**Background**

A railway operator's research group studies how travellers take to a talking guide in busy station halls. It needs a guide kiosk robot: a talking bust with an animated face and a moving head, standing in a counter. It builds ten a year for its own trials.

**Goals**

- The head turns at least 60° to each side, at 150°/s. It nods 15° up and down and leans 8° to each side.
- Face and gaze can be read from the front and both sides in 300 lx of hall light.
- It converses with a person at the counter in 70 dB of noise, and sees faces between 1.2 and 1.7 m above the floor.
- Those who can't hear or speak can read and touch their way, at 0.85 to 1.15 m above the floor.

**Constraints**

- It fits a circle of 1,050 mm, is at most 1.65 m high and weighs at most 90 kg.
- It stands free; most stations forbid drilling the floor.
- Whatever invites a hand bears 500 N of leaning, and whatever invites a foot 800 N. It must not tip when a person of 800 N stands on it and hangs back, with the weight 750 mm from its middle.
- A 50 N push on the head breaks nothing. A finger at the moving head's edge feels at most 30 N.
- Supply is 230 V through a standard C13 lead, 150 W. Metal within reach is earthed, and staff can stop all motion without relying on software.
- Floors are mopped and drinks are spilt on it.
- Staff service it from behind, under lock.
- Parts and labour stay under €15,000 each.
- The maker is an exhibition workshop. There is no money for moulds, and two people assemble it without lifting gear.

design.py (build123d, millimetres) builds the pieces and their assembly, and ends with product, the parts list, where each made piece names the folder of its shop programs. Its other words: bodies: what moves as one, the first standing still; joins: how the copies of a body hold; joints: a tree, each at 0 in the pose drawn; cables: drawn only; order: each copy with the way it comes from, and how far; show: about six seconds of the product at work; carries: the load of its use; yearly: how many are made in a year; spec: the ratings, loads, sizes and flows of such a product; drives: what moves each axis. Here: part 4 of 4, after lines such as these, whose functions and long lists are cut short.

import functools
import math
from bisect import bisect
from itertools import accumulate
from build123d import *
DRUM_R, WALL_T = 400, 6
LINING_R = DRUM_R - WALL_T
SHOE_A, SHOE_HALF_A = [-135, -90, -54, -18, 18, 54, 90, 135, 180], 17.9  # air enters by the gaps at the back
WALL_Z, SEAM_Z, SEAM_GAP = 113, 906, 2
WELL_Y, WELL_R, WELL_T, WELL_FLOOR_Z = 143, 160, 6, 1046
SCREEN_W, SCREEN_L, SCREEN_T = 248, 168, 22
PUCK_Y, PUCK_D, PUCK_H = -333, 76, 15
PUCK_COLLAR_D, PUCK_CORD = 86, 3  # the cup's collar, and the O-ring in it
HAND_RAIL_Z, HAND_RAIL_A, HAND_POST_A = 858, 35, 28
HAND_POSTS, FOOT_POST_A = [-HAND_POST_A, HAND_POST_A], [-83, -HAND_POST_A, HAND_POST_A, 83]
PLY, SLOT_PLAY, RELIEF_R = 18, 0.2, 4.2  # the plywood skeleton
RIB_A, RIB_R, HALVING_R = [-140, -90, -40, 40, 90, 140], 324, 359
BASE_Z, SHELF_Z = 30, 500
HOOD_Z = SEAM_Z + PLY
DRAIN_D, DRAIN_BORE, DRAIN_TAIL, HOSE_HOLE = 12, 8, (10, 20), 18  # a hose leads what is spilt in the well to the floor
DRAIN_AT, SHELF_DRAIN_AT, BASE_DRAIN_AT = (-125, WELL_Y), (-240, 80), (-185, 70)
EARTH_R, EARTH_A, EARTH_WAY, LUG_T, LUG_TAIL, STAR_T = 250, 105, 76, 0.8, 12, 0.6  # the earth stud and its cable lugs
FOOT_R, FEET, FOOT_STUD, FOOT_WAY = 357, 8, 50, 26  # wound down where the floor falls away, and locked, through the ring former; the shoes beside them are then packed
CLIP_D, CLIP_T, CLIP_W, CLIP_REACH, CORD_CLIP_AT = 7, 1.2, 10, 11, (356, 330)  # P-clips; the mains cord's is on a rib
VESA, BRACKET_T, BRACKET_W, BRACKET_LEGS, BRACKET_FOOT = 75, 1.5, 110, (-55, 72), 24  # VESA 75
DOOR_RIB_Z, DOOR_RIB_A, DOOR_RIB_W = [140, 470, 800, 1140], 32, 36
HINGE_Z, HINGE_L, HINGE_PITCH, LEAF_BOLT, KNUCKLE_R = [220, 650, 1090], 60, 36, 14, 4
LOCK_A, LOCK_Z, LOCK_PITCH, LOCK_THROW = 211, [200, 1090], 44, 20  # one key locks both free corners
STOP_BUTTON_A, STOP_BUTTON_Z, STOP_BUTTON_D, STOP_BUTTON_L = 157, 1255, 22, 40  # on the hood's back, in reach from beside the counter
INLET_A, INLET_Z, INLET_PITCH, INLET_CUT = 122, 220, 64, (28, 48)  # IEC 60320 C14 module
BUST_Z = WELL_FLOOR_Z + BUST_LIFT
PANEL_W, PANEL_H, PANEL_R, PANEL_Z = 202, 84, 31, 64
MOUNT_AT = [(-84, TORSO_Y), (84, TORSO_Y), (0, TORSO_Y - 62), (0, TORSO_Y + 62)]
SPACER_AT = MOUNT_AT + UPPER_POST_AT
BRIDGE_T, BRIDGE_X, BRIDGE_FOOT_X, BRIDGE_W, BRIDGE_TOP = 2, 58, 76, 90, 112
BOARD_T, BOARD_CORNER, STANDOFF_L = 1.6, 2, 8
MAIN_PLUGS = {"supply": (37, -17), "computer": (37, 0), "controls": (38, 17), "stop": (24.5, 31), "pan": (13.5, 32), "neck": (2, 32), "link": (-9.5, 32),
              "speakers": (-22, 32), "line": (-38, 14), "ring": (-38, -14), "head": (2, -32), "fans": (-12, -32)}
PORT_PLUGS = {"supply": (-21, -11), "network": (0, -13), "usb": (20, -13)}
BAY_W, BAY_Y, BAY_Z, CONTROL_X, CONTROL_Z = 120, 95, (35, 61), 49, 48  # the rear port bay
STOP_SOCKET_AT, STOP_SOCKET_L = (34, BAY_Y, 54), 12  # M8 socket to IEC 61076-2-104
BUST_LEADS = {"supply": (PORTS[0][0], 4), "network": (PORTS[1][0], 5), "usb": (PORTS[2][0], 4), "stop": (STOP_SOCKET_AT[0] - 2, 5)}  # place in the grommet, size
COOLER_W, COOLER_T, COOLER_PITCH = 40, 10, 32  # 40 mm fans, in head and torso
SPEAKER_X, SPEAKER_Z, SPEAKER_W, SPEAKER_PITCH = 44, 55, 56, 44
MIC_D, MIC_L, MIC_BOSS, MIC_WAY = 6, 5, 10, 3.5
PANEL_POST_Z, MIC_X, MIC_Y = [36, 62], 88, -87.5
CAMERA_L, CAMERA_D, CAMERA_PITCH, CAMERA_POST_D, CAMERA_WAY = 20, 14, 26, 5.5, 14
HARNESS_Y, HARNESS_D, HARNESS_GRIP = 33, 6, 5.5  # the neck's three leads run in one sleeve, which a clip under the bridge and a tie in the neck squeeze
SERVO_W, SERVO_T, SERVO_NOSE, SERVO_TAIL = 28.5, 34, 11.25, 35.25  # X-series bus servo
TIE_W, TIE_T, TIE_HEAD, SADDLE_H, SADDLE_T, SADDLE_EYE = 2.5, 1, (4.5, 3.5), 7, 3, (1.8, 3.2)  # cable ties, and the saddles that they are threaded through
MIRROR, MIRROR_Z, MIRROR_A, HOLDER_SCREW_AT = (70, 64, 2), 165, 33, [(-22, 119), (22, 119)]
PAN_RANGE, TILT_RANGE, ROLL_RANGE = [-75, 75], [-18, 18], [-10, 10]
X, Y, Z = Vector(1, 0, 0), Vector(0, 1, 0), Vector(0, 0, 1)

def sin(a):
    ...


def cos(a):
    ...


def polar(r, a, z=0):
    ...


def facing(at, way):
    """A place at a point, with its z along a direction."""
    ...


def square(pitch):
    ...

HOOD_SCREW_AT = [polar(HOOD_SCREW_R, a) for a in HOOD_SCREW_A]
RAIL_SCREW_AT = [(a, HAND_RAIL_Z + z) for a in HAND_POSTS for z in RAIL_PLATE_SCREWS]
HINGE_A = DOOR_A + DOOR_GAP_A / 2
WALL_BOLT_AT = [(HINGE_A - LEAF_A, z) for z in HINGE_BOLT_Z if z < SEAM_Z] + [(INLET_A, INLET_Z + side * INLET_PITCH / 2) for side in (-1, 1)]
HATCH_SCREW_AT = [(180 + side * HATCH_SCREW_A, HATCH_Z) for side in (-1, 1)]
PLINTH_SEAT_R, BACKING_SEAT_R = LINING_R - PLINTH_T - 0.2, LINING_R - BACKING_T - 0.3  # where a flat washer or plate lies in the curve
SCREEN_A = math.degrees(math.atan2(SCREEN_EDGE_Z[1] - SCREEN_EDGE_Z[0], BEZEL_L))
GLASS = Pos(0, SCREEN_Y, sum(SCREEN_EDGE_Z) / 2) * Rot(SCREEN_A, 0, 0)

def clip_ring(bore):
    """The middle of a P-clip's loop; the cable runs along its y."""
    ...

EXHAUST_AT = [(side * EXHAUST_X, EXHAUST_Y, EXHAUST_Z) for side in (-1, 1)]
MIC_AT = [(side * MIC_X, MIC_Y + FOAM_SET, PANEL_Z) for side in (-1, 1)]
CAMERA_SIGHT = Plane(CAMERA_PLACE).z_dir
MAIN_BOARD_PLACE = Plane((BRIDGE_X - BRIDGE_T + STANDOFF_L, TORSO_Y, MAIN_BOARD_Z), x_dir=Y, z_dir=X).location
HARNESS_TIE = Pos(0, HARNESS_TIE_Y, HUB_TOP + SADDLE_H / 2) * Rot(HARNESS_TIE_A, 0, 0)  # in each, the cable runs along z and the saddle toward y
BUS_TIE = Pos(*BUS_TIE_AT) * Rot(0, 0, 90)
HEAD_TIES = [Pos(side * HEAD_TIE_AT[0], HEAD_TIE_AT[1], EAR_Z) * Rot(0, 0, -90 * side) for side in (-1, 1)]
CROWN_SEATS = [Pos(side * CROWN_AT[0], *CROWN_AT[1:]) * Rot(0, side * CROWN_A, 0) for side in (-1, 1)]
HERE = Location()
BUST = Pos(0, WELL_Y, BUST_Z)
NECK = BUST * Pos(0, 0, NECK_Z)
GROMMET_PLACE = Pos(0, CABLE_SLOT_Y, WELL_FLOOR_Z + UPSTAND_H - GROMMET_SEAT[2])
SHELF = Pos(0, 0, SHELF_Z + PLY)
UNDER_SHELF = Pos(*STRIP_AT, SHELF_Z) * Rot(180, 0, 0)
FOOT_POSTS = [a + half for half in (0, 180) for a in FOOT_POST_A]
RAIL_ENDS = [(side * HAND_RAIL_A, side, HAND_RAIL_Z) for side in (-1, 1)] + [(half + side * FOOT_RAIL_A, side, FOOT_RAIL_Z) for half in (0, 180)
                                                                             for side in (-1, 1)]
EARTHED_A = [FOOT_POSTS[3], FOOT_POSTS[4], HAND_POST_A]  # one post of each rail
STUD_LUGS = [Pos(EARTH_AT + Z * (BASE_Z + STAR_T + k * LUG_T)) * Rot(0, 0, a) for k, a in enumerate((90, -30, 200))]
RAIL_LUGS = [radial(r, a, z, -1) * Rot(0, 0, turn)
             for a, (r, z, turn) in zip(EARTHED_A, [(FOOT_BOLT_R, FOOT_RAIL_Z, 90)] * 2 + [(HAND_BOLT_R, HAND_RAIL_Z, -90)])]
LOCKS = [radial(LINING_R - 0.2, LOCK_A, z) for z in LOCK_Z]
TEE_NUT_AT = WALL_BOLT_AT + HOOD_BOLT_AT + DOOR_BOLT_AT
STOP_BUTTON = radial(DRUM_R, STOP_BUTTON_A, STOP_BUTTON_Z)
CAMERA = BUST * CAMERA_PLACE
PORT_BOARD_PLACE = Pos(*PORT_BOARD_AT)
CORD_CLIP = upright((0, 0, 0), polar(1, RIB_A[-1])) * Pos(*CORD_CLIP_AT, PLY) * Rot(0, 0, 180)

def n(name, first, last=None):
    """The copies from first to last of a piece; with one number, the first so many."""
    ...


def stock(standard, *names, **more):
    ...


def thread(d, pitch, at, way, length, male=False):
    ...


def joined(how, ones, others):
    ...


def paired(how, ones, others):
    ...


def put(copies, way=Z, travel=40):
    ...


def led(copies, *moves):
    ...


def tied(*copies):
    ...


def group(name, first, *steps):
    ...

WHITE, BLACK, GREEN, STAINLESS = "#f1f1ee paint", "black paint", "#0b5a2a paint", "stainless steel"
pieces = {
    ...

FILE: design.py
    **stock("panel nut M22 x 1.5", "Stop button nut", finish="black plastic", material="PA6", grams=2, threads=[thread(STOP_BUTTON_D, 1.5, (0, 0, 0), Z, 5)]),
    **stock("panel socket M8, four poles of 4 A, wired in pairs", "Stop socket", finish="chrome", material="brass", grams=6,
            threads=[thread(8, 0.5, (0, 0, 0), -Z, STOP_SOCKET_L, True)]),
    **stock("panel nut M8 x 0.5", "Socket nut", finish="chrome", material="brass", grams=0.6, threads=[thread(8, 0.5, (0, 0, 0), Z, 2)]),
    **stock("epoxy resin filler, 50 ml", "Rim filler", finish=WHITE, material="resin", grams=52),
    **stock("epoxy resin filler, 25 ml", "Well filler", finish=WHITE, material="resin", grams=24),
    **stock("flush drain fitting 12 mm with hose tail", "Drain", finish=STAINLESS, material="stainless steel", grams=16),
    **stock("touch panel PC 11 inch, 12 V 15 W", "Touchscreen", finish="#15161a plastic", material="glass", grams=850,
            threads=[thread(4, 0.7, (x, y, -SCREEN_T), Z, 8) for x, y in square(VESA)]),
    **stock("USB array of four microphones, 5 V 1 W", "Microphone array", finish="#55565c plastic", material="ABS", grams=60),
    **stock("IEC C14 mains inlet with switch and fuse, 250 V 4 A", "Mains inlet", finish="black plastic", material="PA6", grams=45),
    **stock("power strip with residual-current breaker, 250 V 10 A", "Power strip", finish="white plastic", material="ABS", grams=420),
    **stock("mains adapter 100-240 V to 19 V, 135 W", "Bust adapter", finish="black plastic", material="PC", grams=430),
    **stock("mains adapter 100-240 V to 12 V, 60 W", "Counter adapter", finish="black plastic", material="PC", grams=320),
    **stock("LTE router 12 V 6 W", "Router", finish="dark grey paint", material="aluminium", grams=280),
    **stock("levelling foot M10, 40 mm, with a key socket in its stud", "Levelling foot", finish="black plastic", material="steel", grams=55,
            threads=[thread(10, 1.5, (0, 0, 15), Z, FOOT_STUD - 15, True)]),
    **stock("butt hinge 60 x 46 with a riveted pin", "Hinge wall leaf", "Hinge door leaf", finish=STAINLESS, material="stainless steel", grams=28),
    **stock("cupboard rim lock 19 mm", "Lock case", finish="chrome", material="zinc", grams=70),
    **stock("cupboard rim lock 19 mm", "Lock bolt", finish="chrome", material="zinc", grams=25),
    **stock("BEARING 6805", "Pan outer ring", "Pan inner ring"),
    **stock("BEARING 688", "Idler outer ring", "Idler inner ring"),
    **stock(f"ORING {PUCK_D}x{PUCK_CORD}", "Array seal"),
    **stock("MAGNET 6x3", "Frame magnet", "Mask magnet", "Baffle magnet", "Panel magnet"),
    **stock("nylon P-clip 7 mm, hole 4.5", "Cord clip", finish="black plastic", material="PA6", grams=1),
    **stock("nylon P-clip 5.5 mm, hole 3.4", "Harness clip", finish="black plastic", material="PA6", grams=1),
    **stock("nylon cable tie 2.5 x 100", "Harness tie", "Branch tie", finish="black plastic", material="PA6", grams=0.2),
    # Every machine screw in the neck, the head and the rails goes in with thread-locking compound.
    **stock("ISO4762 M2x5", "Horn screw"),
    **stock("ISO4762 M2.5x5", "Tilt servo screw"),
    **stock("ISO4762 M2.5x8", "Pan servo screw", "Roll servo screw"),
    **stock("ISO4762 M3x8", "Skull screw"),
    **stock("ISO4762 M3x10", "Yoke screw", "Neck base screw"),
    **stock("ISO4762 M3x12", "Frame screw"),
    **stock("ISO4762 M3x35", "Cooler screw"),
    **stock("ISO4762 M5x10", "Earth screw"),
    **stock("toothed lock washer M5", "Earth lock washer", finish="zinc steel", material="steel", grams=0.3),
    **stock("ring cable lug M5, 2.5 mm2", "Earth lug", finish="zinc steel", material="copper", grams=1.2),
    **stock("ring cable lug M8, 2.5 mm2", "Rail earth lug", finish="zinc steel", material="copper", grams=2),
    **stock("ISO4762 M5x25", "Stop screw"),
    **stock("ISO4762 M5x30", "Bust bolt"),
    **stock("ISO4762 M8x25", "Foot rail bolt"),
    **stock("ISO4762 M8x30", "Ballast bolt"),
    **stock("ISO4762 M8x35", "Hand rail bolt"),
    **stock("ISO7380 M2.5x6", "Retainer screw", "Ball screw"),
    **stock("ISO7380 M3x5", "Bridge screw"),
    **stock("ISO7380 M3x6", "Computer screw", "Board screw", "Clip screw"),
    **stock("ISO7380 M3x8", "Shell screw", "Shroud screw", "Projector screw", "Chassis screw"),
    **stock("ISO7380 M3x10", "Cone screw"),
    **stock("ISO7380 M4x8", "Screen screw"),
    **stock("one-way security screw M4x10", "Wall screw", finish=STAINLESS, material="stainless steel", grams=1.4,
            threads=[thread(4, 0.7, (0, 0, 0), -Z, 10, True)]),
    **stock("pin-hex security screw M3x8", "Panel screw", finish=STAINLESS, material="stainless steel", grams=0.6,
            threads=[thread(3, 0.5, (0, 0, 0), -Z, 8, True)]),
    **stock("ISO7380 M4x16", "Lock screw"),
    **stock("TAPPING 2.2x6.5", "Camera screw", "Reader screw"),
    **stock("TAPPING 2.9x9.5", "Port screw", "Speaker screw", "Holder screw", "Ear screw", "Crown screw"),
    **stock("TAPPING 2.9x16", "Torso fan screw"),
    **stock("TAPPING 4.2x16", "Grille screw", "Shelf screw", "Bracket screw", "Cord clip screw", "Rail plate screw"),
    **stock("TAPPING 4.2x38", "Fan screw"),
    **stock("WOOD 4x30", "Hood screw"),
    **stock("ISO10511 M4", "Lock nut"),
    **stock("ISO4032 M10", "Foot nut"),
    **stock("knurled thumb screw M4x12, DIN 653", "Hatch screw", finish=STAINLESS, material="stainless steel", grams=6,
            threads=[thread(4, 0.7, (0, 0, 0), -Z, 12, True)]),
    **stock("drive-in tee nut M4", "Hatch nut", finish=STAINLESS, material="stainless steel", grams=2, threads=[thread(4, 0.7, (0, 0, 1), -Z, 6)]),
    **stock("drive-in tee nut M4", "Tee nut", finish="zinc steel", material="steel", grams=2, threads=[thread(4, 0.7, (0, 0, 1), -Z, 6)]),
    **stock("large washer M5, ISO 7093", "Bust washer", finish="zinc steel", material="steel", grams=1.5),
    **stock("large washer M8, ISO 7093", "Ballast washer", "Foot rail washer", finish="zinc steel", material="steel", grams=6),
    **stock("ISO2338 3x12", "Dowel"),
    **stock("ISO2338 6x12", "Stop pin"),
    **stock("beech dowel 8 x 30", "Hood dowel", finish="beech", material="beech", grams=1),
    **stock("INSERT M3x6", "Insert", "Panel insert"),
    **stock("CLINCH M3", "Bridge nut", "Clip nut", "Chassis nut"),
    **stock("CLINCH M5", "Mounting nut"),
    **stock("STANDOFF M3x10", "Computer standoff"),
    **stock("STANDOFF M3x8", "Board standoff"),
}

FORMERS = ["Ring former-1", "Shelf-1", "Ring former-2"]
HOOD_RIBS = n("Long hood rib", 2) + n("Short hood rib", 2)
joins = [
    *joined("glue", n("Rib", 6), ["Base former-1", *FORMERS]),
    *joined("glue", ["Wall-1"], [*FORMERS, "Rail backing-1", "Rib-1", "Rib-6"]),
    *joined("glue", ["Door-1"], n("Door rib", len(DOOR_RIB_Z))),
    *joined("glue", ["Ring former-2"], n("Hood dowel", 2)),
    *joined("glue", ["Rail backing-1"], n("Hand rail bush", 2)),  # bedded in epoxy
    *joined("glue", n("Plinth half", 2), ["Base former-1", "Ring former-1"]),
    *joined("glue", ["Ballast plate-1"], n("Plinth half", 2) + n("Plinth shoe", len(SHOE_A))),  # a sealing polyurethane
    ["Rail backing-1", "Ring former-2", "glue"],
    *joined("glue", ["Hood floor-1"], [*HOOD_RIBS, *n("Bearer", 2), "Hood wall-1", "Microphone cup-1"]),
    *joined("glue", ["Ramp-1"], [*HOOD_RIBS, "Rim filler-1", "Well filler-1"]),
    ["Ramp-1", "Microphone cup-1", "glue"],  # a sealing polyurethane, round the collar and on the flange
    *joined("glue", ["Rim filler-1"], ["Hood wall-1", "Hood back-1"]), ["Well filler-1", "Well wall-1", "glue"],
    *joined("glue", ["Ramp-1"], ["Inlay-1", "Screen bezel-1"]),  # an elastic glue, as plastic and wood move differently
    ["Hood back-1", "Hood wall-1", "glue"], *joined("glue", ["Door head-1"], ["Hood back-1", "Hood wall-1"]),
    *joined("glue", ["Well floor-1"], [*n("Bearer", 2), "Well wall-1"]),
    *joined("glue", ["Well floor-1"], ["Cable collar-1", "Drain-1", *n("Bust spacer", len(SPACER_AT))]),  # a sealing polyurethane
    ["Screen gasket-1", "Screen bezel-1", "glue"], ["Hatch gasket-1", "Well wall-1", "glue"],
    ["Cable collar-1", "Cable grommet-1", "press"],
    ["Microphone cup-1", "Array seal-1", "press"],  # squeezed 23% between its groove and the array
    *joined("press", ["Well wall-1"], n("Hatch nut", 2)),  # their prongs are driven into the wood
    ["Microphone array-1", "Microphone cup-1", "glue"],  # tape that peels off
    *joined("glue", ["Shelf-1"], ["Bust adapter-1", "Counter adapter-1"]),  # tape under the straps, against sliding
    *paired("press", n("Tee nut", 14), ["Wall-1"] * 6 + ["Hood wall-1"] * 2 + ["Door-1"] * 6),  # their prongs are driven into the wood
    *joined("weld", ["Hand rail-1"], n("Hand rail post", 2) + n("Rail cap", 2)),  # TIG
    *joined("weld", ["Foot rail-1"], n("Foot rail post", 4) + n("Rail cap", 3, 4)),
    *joined("weld", ["Foot rail-2"], n("Foot rail post", 5, 8) + n("Rail cap", 5, 6)),
    *joined("press", ["Base plate-1"], n("Computer standoff", 4) + n("Mounting nut", 4)),
    *joined("press", ["Bridge-1"], n("Bridge nut", 4) + n("Board standoff", 4) + ["Clip nut-1"]),
    *joined("press", ["Optical chassis-1"], n("Chassis nut", 4)),
    *paired("press", n("Insert", 10), ["Lower shell-1"] * 4 + ["Upper shell-1"] * 4 + ["Speaker baffle-1"] * 2),  # knurled, and set with heat
    ["Panel insert-1", "Speaker baffle-1", "press"],
    ["LED strip-1", "Light ring-1", "glue"],
    *joined("glue", ["Chest panel-1"], ["Camera window-1", *n("Panel magnet", 2)]),
    *joined("glue", ["Speaker baffle-1"], n("Baffle magnet", 2) + n("Microphone", 2) + n("Speaker gasket", 2) + n("Microphone gasket", 2)),
    *paired("magnet", n("Baffle magnet", 2), n("Panel magnet", 2)),
    *joined("press", ["Neck base-1"], n("Pan outer ring", 2)), *joined("press", ["Pan hub-1"], n("Pan inner ring", 2)),
    *joined("press", ["Pan hub-1"], n("Dowel", 2)),
    *paired("press", n("Idler outer ring", 2), ["Pan yoke-1", "Head fork-1"]),
    *paired("press", n("Stop pin", 2), ["Pan yoke-1", "Head fork-1"]),
    *paired("glue", n("Idler inner ring", 2), n("Idler pin", 2)),
    *paired("tie", ["Harness tie-1", *n("Branch tie", 3)], ["Neck cone-1", "Neck ball-1", "Mask frame-1", "Mask frame-1"]),
    ["Mirror-1", "Mirror holder-1", "glue"],  # three dabs of neutral-cure silicone between the pads, which let glass and nylon grow apart
    *joined("glue", ["Mask frame-1"], n("Frame magnet", 4)),
    *joined("glue", ["Mask-1"], n("Mask magnet", 4)),
    *paired("magnet", n("Frame magnet", 4), n("Mask magnet", 4)),
]

bodies = {
    "counter": ["Base former-1"],
    "neck": ["Servo horn-1", "Servo horn-2", *n("Horn screw", 4), *n("Horn screw", 9, 12), *n("Pan inner ring", 2), "Inner spacer-1", "Pan hub-1",
             *n("Dowel", 2), "Neck cone-1", *n("Cone screw", 3), "Pan yoke-1", *n("Yoke screw", 4), "Idler outer ring-1", "Stop pin-1", "Harness tie-1"],
    "gimbal": ["Gimbal-1", "Servo-2", "Servo-3", *n("Tilt servo screw", 4), *n("Roll servo screw", 4), *n("Idler pin", 2), *n("Idler inner ring", 2),
               "Neck ball-1", *n("Ball screw", 2), "Branch tie-1"],
    "head": ["Head fork-1", "Servo horn-3", *n("Horn screw", 5, 8), "Idler outer ring-2", "Optical chassis-1", *n("Chassis nut", 4), *n("Chassis screw", 2),
             "Light shroud-1", *n("Shroud screw", 2), "Projector-1", *n("Projector screw", 2), "Lens-1", "Heat sink-1", "Head fan-1", *n("Cooler screw", 4),
             "Mirror holder-1", "Mirror-1", *n("Holder screw", 2), "Mask frame-1", *n("Frame screw", 2), "Skull-1", *n("Skull screw", 4),
             *n("Ear screw", 2), *n("Crown screw", 2), "Stop pin-2", *n("Frame magnet", 4), *n("Mask magnet", 4), "Mask-1", *n("Branch tie", 2, 3)],
    "door": ["Door-1", *n("Door rib", len(DOOR_RIB_Z)), *n("Hinge door leaf", 3), *n("Lock case", 2), *n("Wall screw", 9, 14), *n("Tee nut", 9, 14),
             *n("Lock screw", 4), *n("Lock nut", 4)],
    "lower bolt": ["Lock bolt-1"],
    "upper bolt": ["Lock bolt-2"],
}

CENTRE = list(NECK.position)
joints = [
    {"name": "pan", "type": "hinge", "on": "counter", "moves": "neck", "at": CENTRE, "axis": [0, 0, 1], "range": PAN_RANGE},
    {"name": "tilt", "type": "hinge", "on": "neck", "moves": "gimbal", "at": CENTRE, "axis": [1, 0, 0], "range": TILT_RANGE},
    {"name": "roll", "type": "hinge", "on": "gimbal", "moves": "head", "at": CENTRE, "axis": [0, 1, 0], "range": ROLL_RANGE},
    {"name": "door", "type": "hinge", "on": "counter", "moves": "door", "at": list(polar(math.hypot(DRUM_R + KNUCKLE_R, LEAF_BOLT), HINGE_A, HINGE_Z[0])),
     "axis": [0, 0, -1], "range": [0, 170], "after": {"lower lock": LOCK_THROW, "upper lock": LOCK_THROW}},
    *[{"name": f"{which} lock", "type": "slide", "on": "door", "moves": f"{which} bolt", "at": list(place.position), "axis": list(polar(-1, LOCK_A + 90)),
       "range": [0, LOCK_THROW]} for which, place in zip(("lower", "upper"), LOCKS)],
]


def round_wall(name, first, last, way):
    return [put(f"{name}-{k}", polar(way, TEE_NUT_AT[k - 1][0]), 30) for k in range(first, last + 1)]


def by_the_door(copy, at, way, z):
    """In through the open doorway at height z, then straight into its place."""
    turn = at + way
    return led(copy, way, Z * (z - turn.Z), -X * turn.X, Y * (DRUM_R + 100 - turn.Y))


def welded_rail(name, tube, posts, caps):
    return group(name, tube, *[put(post, polar(-1, a), 20) for post, a in posts],
                 *[put(f"Rail cap-{k + 1}", polar(RAIL_ENDS[k][1], RAIL_ENDS[k][0] + 90), 15) for k in caps])


def rail_stacks(kind, spreader, angles, earthed, first=1):
    """Bush, spreader, earth lug and bolt of each post, with the post's angle."""
    return [(copy, a) for k, a in enumerate(angles, first)
            for copy in (f"{kind} bush-{k}", f"{kind} {spreader}-{k}", *(f"Rail earth lug-{j}" for j in earthed if a == EARTHED_A[j - 1]), f"{kind} bolt-{k}")]


def foot_rail_bolts(angles, earthed, first=1):
    """They go in while the skeleton is still open between its ribs."""
    return [led(copy, polar(-150, a), Z * 200, polar(300, a)) for copy, a in rail_stacks("Foot rail", "washer", angles, earthed, first)]


GLASS_UP = Vector(0, -sin(SCREEN_A), cos(SCREEN_A))
order = [
    {"put": ["Ballast plate-1"]}, put(n("Levelling foot", FEET), -Z), put(n("Foot nut", FEET)), put("Base former-1"),
    put(n("Ballast washer", 6)), put(n("Ballast bolt", 6)), put("Grille-1"), put(n("Grille screw", 4)),
    *[put(copy) for copy in ("Earth lock washer-1", *n("Earth lug", 3), "Earth screw-1")],
    put("Rib-1", polar(1, RIB_A[0]), 90), *[put(f, polar(-1, RIB_A[0]), 90) for f in FORMERS],
    *[put(f"Rib-{k}", polar(1, a), 90) for k, a in enumerate(RIB_A[1:], 2)],
    *[put(copy, polar(-1, RIB_A[-1] + 90)) for copy in ("Cord clip-1", "Cord clip screw-1")],
    put("Rail backing-1", -Y, 120), put("Plinth half-1", -Y, 420), put("Plinth half-2", Y, 420), *[put(shoe, -Z) for shoe in n("Plinth shoe", len(SHOE_A))],
    welded_rail("front rail", "Foot rail-1", zip(n("Foot rail post", 4), FOOT_POSTS), (2, 3)), put("@front rail", -Y, 450),
    *foot_rail_bolts(FOOT_POSTS[:4], [1]),
    welded_rail("rear rail", "Foot rail-2", zip(n("Foot rail post", 5, 8), FOOT_POSTS[4:]), (4, 5)), put("@rear rail", Y, 450),
    *foot_rail_bolts(FOOT_POSTS[4:], [2], 5),
    put("Power strip-1", -Z, 60), put(n("Shelf screw", 2), -Z),
    put(["Counter fan-1", "Router-1", "Bust adapter-1", "Counter adapter-1"], Z, 450), put(["Grille-2", *n("Adapter strap", 2)], Z, 450),
    put(n("Fan screw", 4) + n("Shelf screw", 3, 8), Z, 450), put(n("Hood dowel", 2)),
    put("Wall-1", Z, 820),  # sprung open and closed round the glued formers
    *[by_the_door(f"Tee nut-{k}", polar(LINING_R, a, z), polar(-100, a), z) for k, (a, z) in enumerate(WALL_BOLT_AT, 1)],
    welded_rail("hand rail", "Hand rail-1", zip(n("Hand rail post", 2), HAND_POSTS), (0, 1)), put("@hand rail", -Y, 100),
    *[by_the_door(copy, polar(PLINTH_SEAT_R, a, HAND_RAIL_Z), polar(-100, a), HAND_RAIL_Z - 100) for copy, a in rail_stacks("Hand rail", "plate", HAND_POSTS, [3])],
    *[by_the_door(f"Rail plate screw-{k}", polar(PLINTH_SEAT_R, a, z), polar(-100, a), z) for k, (a, z) in enumerate(RAIL_SCREW_AT, 1)],
    put("Mains inlet-1", polar(1, INLET_A), 60), *round_wall("Wall screw", 5, 6, 1),
    group("hood", "Hood floor-1", put(HOOD_RIBS + n("Bearer", 2)), put("Screen bracket-1"), put(n("Bracket screw", 4), Z, 100),
          group("well floor", "Well floor-1", put(["Cable collar-1", *n("Bust spacer", len(SPACER_AT))]), put("Drain-1", -Z)), put("@well floor"),
          group("well wall", "Well wall-1", put("Hatch gasket-1", Y), *[put(f"Hatch nut-{k}", polar(-1, a)) for k, (a, _) in enumerate(HATCH_SCREW_AT, 1)]),
          put("@well wall"), group("hood wall", "Hood wall-1", *round_wall("Tee nut", 7, 8, -1)), put("@hood wall", Z, 550),
          group("hood back", "Hood back-1", put("Door head-1", -Y), put("Stop button-1", polar(1, STOP_BUTTON_A), 60),
                put("Stop button nut-1", polar(-1, STOP_BUTTON_A), 60)), put("@hood back", Z, 300),
          group("top", "Ramp-1", put(["Microphone cup-1", "Screen bezel-1"], -Z, 70)), put("@top", Z, 480),
          {"put": ["Rim filler-1", "Well filler-1"], "in_place": "poured"}, put("Inlay-1", Z, 320),
          put("Screen gasket-1", GLASS_UP), put("Touchscreen-1", GLASS_UP, 50), put(n("Screen screw", 4), -GLASS_UP, 120),
          put("Array seal-1"), put("Microphone array-1")),
    put("@hood"), *[by_the_door(f"Hood screw-{k}", p + Z * SEAM_Z, polar(0, 0, -120), SEAM_Z - 130) for k, p in enumerate(HOOD_SCREW_AT, 1)],
    group("bust", "Base plate-1", put(n("Mounting nut", 4)), put(n("Computer standoff", 4), -Z), put("Computer-1"), put(n("Computer screw", 4)),
          group("bridge", "Bridge-1", put(n("Bridge nut", 4), -Z, 130), put(n("Board standoff", 4), -X, 20), put("Clip nut-1"),
                put("Harness clip-1", -Z, 120), put("Clip screw-1", -Z, 120)),
          put("@bridge", Z, 60), put(n("Bridge screw", 4), Z, 120), put("Interface board-1", X), put(n("Board screw", 4), X),
          group("pan drive", "Neck base-1", put(["Pan outer ring-1", "Pan inner ring-1"]), put(["Outer spacer-1", "Inner spacer-1"]),
                put(["Pan outer ring-2", "Pan inner ring-2"]), put("Bearing retainer-1"), put(n("Retainer screw", 3)),
                put("Stop post-1"), put("Stop screw-1"), group("hub", "Pan hub-1", put(n("Dowel", 2))), put("@hub"),
                put(["Servo-1", "Servo horn-1"], -Z), put(n("Horn screw", 4), Z, 50), put(n("Pan servo screw", 2), -X), put(n("Pan servo screw", 3, 4), X)),
          put("@pan drive", Z, 60), put(n("Neck base screw", 4), Z, 50),
          put("Light ring-1", Z, 170), put("LED strip-1", Z, 170),
          group("lower shell", "Lower shell-1", put(n("Insert", 4), -Z), put(["Power button-1", "Menu wheel-1"], Y), put(n("Control nut", 2), -Y, 20),
                put("Port board-1", -Y, 50), put(n("Port screw", 4)), put("Stop socket-1", Y), put("Socket nut-1", -Y, 20),
                put(n("Torso fan", 2), -Y), put(n("Torso fan screw", 8), -Y)),
          put("@lower shell", Z, 170), put(n("Shell screw", 4), -Z),
          group("chest", "Speaker baffle-1", put(n("Insert", 9, 10), -Z), put("Panel insert-1", -Y),
                put(n("Speaker", 2), Y), put(n("Speaker screw", 8), Y), put("Camera-1", CAMERA_SIGHT),
                put(n("Camera screw", 2), CAMERA_SIGHT), put("Card reader-1"), put(n("Reader screw", 2)), put(n("Baffle magnet", 2), -Y),
                put(n("Microphone", 2), Y), put(n("Speaker gasket", 2) + n("Microphone gasket", 2), -Y)),
          put("@chest", Z, 170), put(n("Shell screw", 9, 10), -Z),
          put("Neck cone-1"), put(n("Cone screw", 3), Z, 70), tied("Harness tie-1"),
          group("neck", "Gimbal-1", put(["Servo-2", "Servo horn-2"], X, 50), put(n("Tilt servo screw", 4), Y), put(["Servo-3", "Servo horn-3"], X, 50),
                put(n("Roll servo screw", 4), -X),
                group("yoke", "Pan yoke-1", put(["Idler outer ring-1", "Idler inner ring-1"], -X), put("Stop pin-1", -X)), led("@yoke", X * 2, Z * -50),
                put(n("Horn screw", 9, 12), X), put("Idler pin-1", -X),
                group("fork", "Head fork-1", put(["Idler outer ring-2", "Idler inner ring-2"], Y), put("Stop pin-2", Y)), led("@fork", Y * -2, Z * 60),
                put(n("Horn screw", 5, 8), -Y), put("Neck ball-1", -Z, 90), put(n("Ball screw", 2), -Z), put("Idler pin-2", Y)),
          put("@neck", Z, 80), put(n("Yoke screw", 4), Z, 100), tied("Branch tie-1"),
          group("chassis", "Optical chassis-1", put(n("Chassis nut", 4), -Y)), put("@chassis"), put("Light shroud-1"),
          put(n("Chassis screw", 2) + n("Shroud screw", 2), Z, 110),
          put("Projector-1", Z, 110), put(n("Projector screw", 2), Y), put("Lens-1"), put("Heat sink-1", Y), put("Head fan-1", Y), put(n("Cooler screw", 4), Y),
          group("mirror", "Mirror holder-1", put("Mirror-1", Vector(0, -cos(MIRROR_A), sin(MIRROR_A)), 60)), put("@mirror", Z, 70),
          put(n("Holder screw", 2), -Y, 60),
          group("upper shell", "Upper shell-1", put(n("Insert", 5, 8), -Z)), led("@upper shell", Z * 75, Y * 9, Z * 330), put(n("Shell screw", 5, 8), -Z),
          group("panel", "Chest panel-1", put("Camera window-1", -Y), put(n("Panel magnet", 2), Y)), put("@panel", -Y, 60), put("Panel screw-1", -Y, 60),
          put("Mask frame-1", -Y, 80), put(n("Frame screw", 2), Z, 110), tied(*n("Branch tie", 2, 3)),
          led("Skull-1", Y * 4, Vector(0, 140, 68)), put(n("Skull screw", 4), Y, 70), put("Ear screw-1", -X), put("Ear screw-2", X),
          *[put(f"Crown screw-{k}", Plane(seat).z_dir) for k, seat in enumerate(CROWN_SEATS, 1)], put(n("Frame magnet", 4), -Y),
          group("mask", "Mask-1", put(n("Mask magnet", 4), Y)), put("@mask", -Y, 80)),
    put("@bust", Z, 450),
    *[by_the_door(f"Bust {part}-{k}", (BUST * Pos(*p)).position, Z * -220, BUST_Z - 260) for k, p in enumerate(MOUNT_AT, 1) for part in ("washer", "bolt")],
    led("Cable grommet-1", Z * 18, Y * 200),
    put("Well hatch-1", Y, 150), *[put(f"Hatch screw-{k}", polar(1, a), 25) for k, (a, _) in enumerate(HATCH_SCREW_AT, 1)],
    group("door", "Door-1", put(n("Door rib", len(DOOR_RIB_Z)), -Y, 120), *[put([f"Lock case-{k}", f"Lock bolt-{k}"], polar(-1, LOCK_A)) for k in (1, 2)],
          put(n("Lock screw", 4), polar(1, LOCK_A)), put(n("Lock nut", 4), polar(-1, LOCK_A)),
          *round_wall("Tee nut", 9, 14, -1), *[put([f"Hinge wall leaf-{k}", f"Hinge door leaf-{k}"], polar(1, HINGE_A)) for k in (1, 2, 3)],
          *round_wall("Wall screw", 9, 14, 1)),
    led("@door", polar(-LOCK_THROW, LOCK_A + 90) + polar(6, HINGE_A), Y * 200),  # hung with its bolts drawn back
    *round_wall("Wall screw", 1, 4, 1), *round_wall("Wall screw", 7, 8, 1),
]


def cable(d, finish, *runs):
    """Each run is a body, the place that its points are measured from, and the points."""
    spots = [(body, (place * Pos(Vector(p))).position) for body, place, points in runs for p in points]
    legs = [(b - a).normalized() for (_, a), (_, b) in zip(spots, spots[1:])]
    ways = [legs[0], *((a + b).normalized() for a, b in zip(legs, legs[1:])), legs[-1]]
    return {"d": d, "finish": finish, "through": [[body, list(p), list(way)] for (body, p), way in zip(spots, ways)]}


def wires(d, finishes, *runs):
    """Cores that run side by side along one way; where they can, they lie in one plane across x."""
    middle, sides = cable(d, None, *runs)["through"], [Vector(1, 2, 3)]
    for _, _, way in middle:
        flat, carried = Vector(way).cross(X), sides[-1] - Vector(way) * sides[-1].dot(Vector(way))
        sides.append((flat * math.copysign(1, flat.dot(carried)) if flat.length > 0.9 else carried).normalized())
    return [{"d": d, "finish": finish, "through": [[body, list(Vector(p) + side * d * (k - (len(finishes) - 1) / 2)), way]
                                                   for (body, p, way), side in zip(middle, sides[1:])]}
            for k, finish in enumerate(finishes)]


def barrel(place, d, way=1):
    """Straight out of a cable lug, or into it."""
    return "counter", place, [(d + LUG_TAIL + x, 0, 2 + x / 3) for x in (0, 6)[::way]]


def drum(*points):
    return "counter", HERE, points


def shelf(*points):
    return "counter", SHELF, points


def torso(*points):
    return "counter", BUST, points


def link(body, *points):
    return body, NECK, points


def plug(name, way=1):
    """Straight out of a plug of the interface board, or into it."""
    return "counter", BUST * MAIN_BOARD_PLACE, [(*MAIN_PLUGS[name], BOARD_T + z) for z in (0, 10)[::way]]


def port(name):
    return "counter", BUST * PORT_BOARD_PLACE, [(*PORT_PLUGS[name], BOARD_T + z) for z in (0, 14)]


def grommet_way(lead):
    """Straight down through the grommet in the well's floor."""
    return "counter", GROMMET_PLACE, [(BUST_LEADS[lead][0], 0, z) for z in (16, 4, -16, -36)]


def from_bay(lead, finish, *runs):
    """A lead from a socket in the bust's back, down into the counter."""
    x, d = BUST_LEADS[lead]
    return cable(d, finish, torso((x, BAY_Y - 3, 45), (x, BAY_Y + 14, 45), (x, BAY_Y + 27, 38)), grommet_way(lead), *runs)


def harness(x):
    """The sleeved length: through the clip under the bridge, round a loop that is the pan's slack, and up through the tie on the neck cone."""
    z = BRIDGE_TOP - BRIDGE_T - clip_ring(HARNESS_GRIP).position.Z
    return (torso(*[(x, HARNESS_Y + y, z) for y in (-8, 0, 5)], (x, 47, 102), (x, 52, 91), (x, 62, 85), (x, 72, 92), (x, 75, 108), (x, 75, 124)),
            ("neck", BUST * HARNESS_TIE, [(x, y, z) for y, z in ((1, -24), (0, -14), (0, -5), (0, 0), (0, 5))]))


def through_tie(body, place):
    return body, NECK * place, [(0, 0, z) for z in (-SADDLE_H, 0, SADDLE_H)]


def to_projector(side):
    """From the sleeve's end, in a bow that is the slack for tilt and roll, through a tie on the mask frame to a socket."""
    return (link("neck", (side * 4, 41, -40), (side * 14, 31, -38), (side * 27, 20, -36), (side * 36, 15, -23)), link("gimbal", (side * 40, 16, -4)),
            link("head", (side * 38, 21, 16)), through_tie("head", HEAD_TIES[side > 0]),
            link("head", (side * 43, 26, 53), (side * 39, 28, 61.5), (side * 27, 28, 62.5)))


MAINS, EARTH, DATA = "black rubber", "#7fb529 plastic", "#3c3f46 plastic"
PAIR = ["#b3261e plastic", "black plastic"]
BUS = [*PAIR, "#e3c21b plastic"]
INLET_BACK = DRUM_R - 32
# Rail     Source                          Current  Loads, and the cable that reaches each
# mains    inlet, fuse 4 A, breaker strip  1.5 A    both adapters; earth to the stud on the ballast plate, and on to a post of each rail
# 12 V     counter adapter                 5 A      touchscreen 1.3 A, router 0.5 A, counter fan 0.2 A: one lead each
# 19 V     bust adapter, port board, fuse  7.1 A    computer 1.6 A (plug "computer") and the three converters of the interface board: 6 A in all at the peak
# 12 V     converter U1                    5 A      pan, tilt and roll servos, each with its own driver and encoder: 0.3 A at rated torque, 1.3 A stalled,
#                                                   3.9 A for all. The rail passes switch Q1, which the controller opens on a stall, a lost link or the
#                                                   power button (plug "controls", with the menu wheel), and then the stop button's contact (10 A, on plug "stop",
#                                                   5 A). It feeds pan by plug "pan", and tilt and roll by plug "neck": 2.6 A at most on a plug of 3 A
# 12 V     converter U2                    3 A      projector 1.3 A and head fan 0.1 A (plug "head"), two torso fans 0.2 A (plug "fans")
# 5 V      converter U3                    3 A      controller, light ring 0.8 A (plug "ring"), amplifier and speakers 1.2 A (plug "speakers")
# USB 5 V  computer                        0.5 A    camera, card reader, microphone array; the two capsules go to its audio input
# Plugs of the interface board that differ in their pins differ in series or pin count. The USB socket in the bay has a TVS array behind it.
# The power button's other pole starts the computer. There are no brakes; the inlet's switch isolates everything.
# In use the servos' own current limit is set to 0.8 N m, which is 14 N at the edges of skull and mask.
# Each adapter's cord and the screen's and router's leads have their cores in one sheath.
cables = [
    cable(7, MAINS, drum(polar(INLET_BACK, INLET_A, INLET_Z), polar(INLET_BACK - 26, INLET_A + 1, INLET_Z + 6), polar(338, 130, 258)),
          ("counter", CORD_CLIP * clip_ring(CLIP_D), [(0, y, 0) for y in (30, 10, -10, -30)]), drum((232, 222, 430)),
          ("counter", UNDER_SHELF, [(196, -8, 34), (165, 0, 24), (140, 0, 24)])),
    cable(3, EARTH, drum(polar(INLET_BACK, INLET_A, INLET_Z - 16), polar(INLET_BACK - 30, INLET_A, INLET_Z - 20), (255, 120, 140), (242, 90, 60)),
          barrel(STUD_LUGS[0], 5, -1)),

    cable(3, EARTH, barrel(STUD_LUGS[1], 5), drum((263, 52, 58), (290, 10, 90), (320, -30, 104), (360, -44, 106)), barrel(RAIL_LUGS[0], 8, -1)),
    cable(3, EARTH, barrel(RAIL_LUGS[0], 8), drum((360, -40, 102), (312, -20, 98), (312, 20, 98), (360, 44, 104)), barrel(RAIL_LUGS[1], 8, -1)),
    cable(3, EARTH, barrel(STUD_LUGS[2], 5), drum((219, 57, 60), (222, 90, 160), (220, 160, 400)), shelf((220, 160, -20), (220, 158, 15), (225, 60, 160)),
          drum(polar(300, HAND_POST_A + 12, 780), polar(365, HAND_POST_A, 805)), barrel(RAIL_LUGS[2], 8, -1)),
    # The leads that come down from the well and those that rise from the strip sag below their plugs, so that no drip runs into one.
    cable(6, MAINS, ("counter", UNDER_SHELF, [(-90, 0, 23), (-90, 0, 60), (-50, 30, 100), (150, 20, 100)]),
          shelf((222, 180, -70), (228, 182, -18), (226, 180, 15), (180, 176, 36), (20, 160, 8), (-50, 146, 10), (-60, 122, 16), (-60, 100, 16))),
    cable(6, MAINS, ("counter", UNDER_SHELF, [(20, 0, 23), (20, 0, 55), (60, 20, 84), (170, 34, 84)]),
          shelf((234, 160, -60), (238, 162, -18), (236, 158, 15), (196, 146, 34), (130, 146, 8), (98, 140, 10), (90, 122, 16), (90, 100, 16))),
    from_bay("supply", MAINS, drum((-21, 279, 930), (-21, 278, 880), (-30, 276, 620)),
          shelf((-50, 262, 14), (-112, 200, 4), (-124, 20, 4), (-104, -50, 6), (-76, -76, 12), (-60, -60, 16), (-60, -40, 16))),
    from_bay("network", DATA, drum((-3, 279, 930), (-5, 280, 880), (-20, 286, 620)),
          shelf((-56, 274, 24), (-140, 200, 7), (-176, 40, 6), (-180, -5, 12), (-180, -30, 13))),
    cable(BUST_LEADS["stop"][1], MAINS, ("counter", BUST * facing(STOP_SOCKET_AT, Y), [(0, 0, 3), (0, 0, 14)]), torso((STOP_SOCKET_AT[0], BAY_Y + 28, 46)),
          grommet_way("stop"), drum((42, 276, 984), (80, 292, 968), (128, 306, 1010), (138, 308, 1100), (136, 306, 1180)),
          ("counter", STOP_BUTTON, [(0, -24, -STOP_BUTTON_L - 26), (0, -3, -STOP_BUTTON_L - 13), (0, 0, -STOP_BUTTON_L)])),
    cable(13, "clear", drum((*DRAIN_AT, WELL_FLOOR_Z - PLY - DRAIN_TAIL[1]), (*DRAIN_AT, HOOD_Z + 20), (*DRAIN_AT, SEAM_Z - 30),  # the drain's hose
                            *[(*SHELF_DRAIN_AT, SHELF_Z + z) for z in (120, PLY, -40)], *[(*BASE_DRAIN_AT, BASE_Z + z) for z in (120, PLY, -15)])),
    from_bay("usb", DATA, drum((19, 262, 975), (19, 235, 964), (19, 51, 964), (45, -10, 958), (80, -80, 950), (80, -245, 948), (45, -272, 948),
                               (8, -290, 948), (0, -322, 951), (0, PUCK_Y, 966), (0, PUCK_Y, 980))),
    cable(4, MAINS, shelf((98, -40, 16), (98, -62, 18), (90, -95, 70)), drum((20, -155, 860), (8, -160, 930)),
          ("counter", GLASS, [(8, 0, -45), (8, 0, 2 - SCREEN_T)])),
    cable(5, DATA, shelf((-190, -110, 13), (-190, -135, 16), (-170, -160, 80)), drum((-25, -155, 860), (-8, -160, 930)),
          ("counter", GLASS, [(-8, 0, -45), (-8, 0, 2 - SCREEN_T)])),
    cable(4, MAINS, shelf((82, -40, 16), (82, -58, 14), (50, -88, 8), (-80, -96, 8), (-112, -96, 12), (-135, -96, 13))),
    *wires(1.5, PAIR, shelf((108, -40, 10), (108, -70, 8), (98, -150, 8), (78, -170, 12), (60, -170, 12))),
    *wires(2.2, PAIR, port("supply"), torso((-8, 66, 70), (50, 68, 70), (84, 60, 58), (93, 40, 47)), plug("supply", -1)),
    *wires(2.2, PAIR, plug("computer"), torso((90, 42, 68), (80, 66, 78), (30, 74, 82), (-28, 52, 70), (-34, 35, 42), (-34, 35, 22.6))),
    cable(4, DATA, port("network"), torso((0, 54, 62), (0, 39, 54), (0, 35, 40), (0, 35, 25.6))),
    cable(3, DATA, port("usb"), torso((22, 52, 62), (25, 39, 54), (26, 36, 40), (26, 36, 26.6))),
    cable(3, DATA, plug("link"), torso((88, -30, 92), (82, -52, 88), (54, -57, 86), (36, -42, 70), (24, 10, 50), (19, 32, 42), (18, 34, 26.6))),
    cable(2, DATA, plug("line"), torso((80, -54, 76), (62, -56, 76), (42, -44, 62), (38, -25, 28), (40, -20, 11.6))),
    *wires(1.2, BUS, plug("ring"), torso((88, -42, 40), (96, -20, 22), (100, -6, 12), (101, -6, 7.5), (106.5, -6, 7))),
    *wires(1.2, PAIR, plug("speakers"), torso((86, -45, 98), (80, -72, 92), (58, -77, 86), (SPEAKER_X, -76, 84), (SPEAKER_X, -76, 72))),
    *wires(1.2, PAIR, plug("speakers"), torso((84, -44, 102), (56, -57, 102), (0, -62, 96), (-34, -72, 92), (-SPEAKER_X, -76, 84), (-SPEAKER_X, -76, 72))),
    cable(3, DATA, ("counter", CAMERA, [(0, 0, 0), (0, 0, -CAMERA_L)]), torso((-3, -66, 70), (-6, -55, 48), (-10, -54, 26), (-10, -54, 11.6))),
    cable(2, DATA, torso((0, -64, 115), (0, -54, 114), (4, -55, 96), (6, -55, 50), (10, -54, 26), (10, -54, 11.6))),
    *[core for s in (-1, 1) for core in wires(1, PAIR, torso((s * MIC_X, MIC_AT[0][1] + MIC_L, PANEL_Z), (s * MIC_X, -72, PANEL_Z - 1), (s * 84, -58, 46),
                                                            (s * 70, -55, 22), (s * 52, -56, 26), (s * 34, -52, 26), (s * 30, -51, 11.6)))],
    *wires(1, PAIR, torso((-CONTROL_X, BAY_Y - 14, CONTROL_Z - 3), (-CONTROL_X, 70, CONTROL_Z - 3), (-46, 48, 38), (-44, 24, 26), (-44, 20, 11.6))),
    cable(3, DATA, plug("controls"), torso((86, 46, 76), (78, 66, 62), (56, 68, 51), (CONTROL_X, 74, CONTROL_Z), (CONTROL_X, BAY_Y - 14, CONTROL_Z))),
    cable(3, DATA, plug("controls"), torso((88, 46, 82), (70, 68, 82), (0, 72, 78), (-40, 62, 62), (-CONTROL_X, 72, CONTROL_Z + 1),
                                           (-CONTROL_X, BAY_Y - 14, CONTROL_Z))),
    *wires(1.8, PAIR, plug("stop"), torso((88, 36, 98), (80, 60, 94), (52, 62, 74), (36, 64, 58)),
           ("counter", BUST * facing(STOP_SOCKET_AT, Y), [(0, 0, -STOP_SOCKET_L - 8), (0, 0, -STOP_SOCKET_L)])),
    *[core for x, y, z in EXHAUST_AT for core in wires(1, PAIR, plug("fans"), torso((88, 0, 24), (82, 42, 26), (58, 46, 40), (x + 24, 54, 64 + x / 10),
                                                                                    (x + 14, 74, 67), (x + 10, y - COOLER_T, z - COOLER_W / 2 + 1)))],
    # The servo bus: one lead to pan, one to tilt and on to roll. Each lead that moves is held on both sides of its slack, so that no plug is flexed.
    cable(HARNESS_D, "black fabric", *harness(0)),  # the woven sleeve round the neck's bus, the projector's supply and its video lead
    *wires(1.3, BUS, plug("pan"), torso((92, 22, 94), (84, 56, 90), (58, 60, 90), (38, 44, 88), (33, 2, 84), (25, -15, 82.5), (SERVO_W / 2 - 3, -16, 82.5))),
    *wires(1.3, BUS, plug("neck"), torso((86, 16, 102), (76, 44, 104), (56, 44, 104), (38, 20, 104), (14, 15, 104), (0, 18, 104)), *harness(-1.6),
           link("neck", (-6, 42, -39), (-17, 33, -34), (-27, 25, -28)), link("gimbal", (-31, 24, -15)), through_tie("gimbal", BUS_TIE),
           link("gimbal", (-28, 23, 23), (-20, 18, 28), (-12, 16, 21), (-12, 16, SERVO_W / 2 - 3))),
    *wires(1.3, BUS, link("gimbal", (-12, 16, 3 - SERVO_W / 2), (-12, 16, -20), (-2, 19, -26), (18, 22, -23), (29, 21, -8), (30, 14, 14), (28, -8, 20),
                          (21, -16, 17), (SERVO_W / 2 - 3, -16.75, 16))),
    *wires(1.5, PAIR, plug("head"), torso((88, 6, 36), (90, 26, 66), (86, 36, 92), (76, 43, 99), (58, 43.5, 100), (40, 24, 100), (20, 17, 102), (7, 18, 104)),
           *harness(1.6), *to_projector(1)),
    cable(3, DATA, torso((-19, 35, 17.6), (-19, 36, 40), (-12, 26, 66), (-2, 16, 88), (0, 16, 100)), *harness(0), *to_projector(-1)),
    *wires(1, PAIR, link("head", (27, 32, 62.5), (34, 33, 61), (38, 39, 53), (38, 50, 52), (30, 65, 60), (20, 71, 68))),
]

product = {
    "name": "Station guide kiosk robot",
    "yearly": 10,
    "pieces": pieces,
    "bodies": bodies,
    "joins": joins,
    "joints": joints,
    "drives": [{"joint": name, "by": [f"Servo-{k}", f"Servo horn-{k}"], "rated": 0.5, "peak": 2.4, "speed": speed}
               for k, (name, speed) in enumerate((("pan", 180), ("tilt", 120), ("roll", 90)), 1)],
    "cables": cables,
    "order": order,
    "show": [
        {"light": True, "move": {"pan": 50, "tilt": -6}, "seconds": 1.1},
        {"move": {"pan": 10, "tilt": 0, "roll": 10}, "seconds": 0.9},
        {"move": {"tilt": 15, "roll": 0}, "seconds": 0.6},
        {"move": {"tilt": -12}, "seconds": 0.6},
        {"move": {"pan": -70, "tilt": -4, "roll": -8}, "seconds": 1.4},
        {"move": {"pan": 0, "tilt": 0, "roll": 0}, "seconds": 1.2},
    ],
    "carries": [{"on": ["Hand rail-1"], "newtons": 500}, {"on": ["Foot rail-1"], "newtons": 800}],  # someone leans on one, or stands on the other
    "spec": {"grams": 75000, "volts": 230, "watts": 150},
}
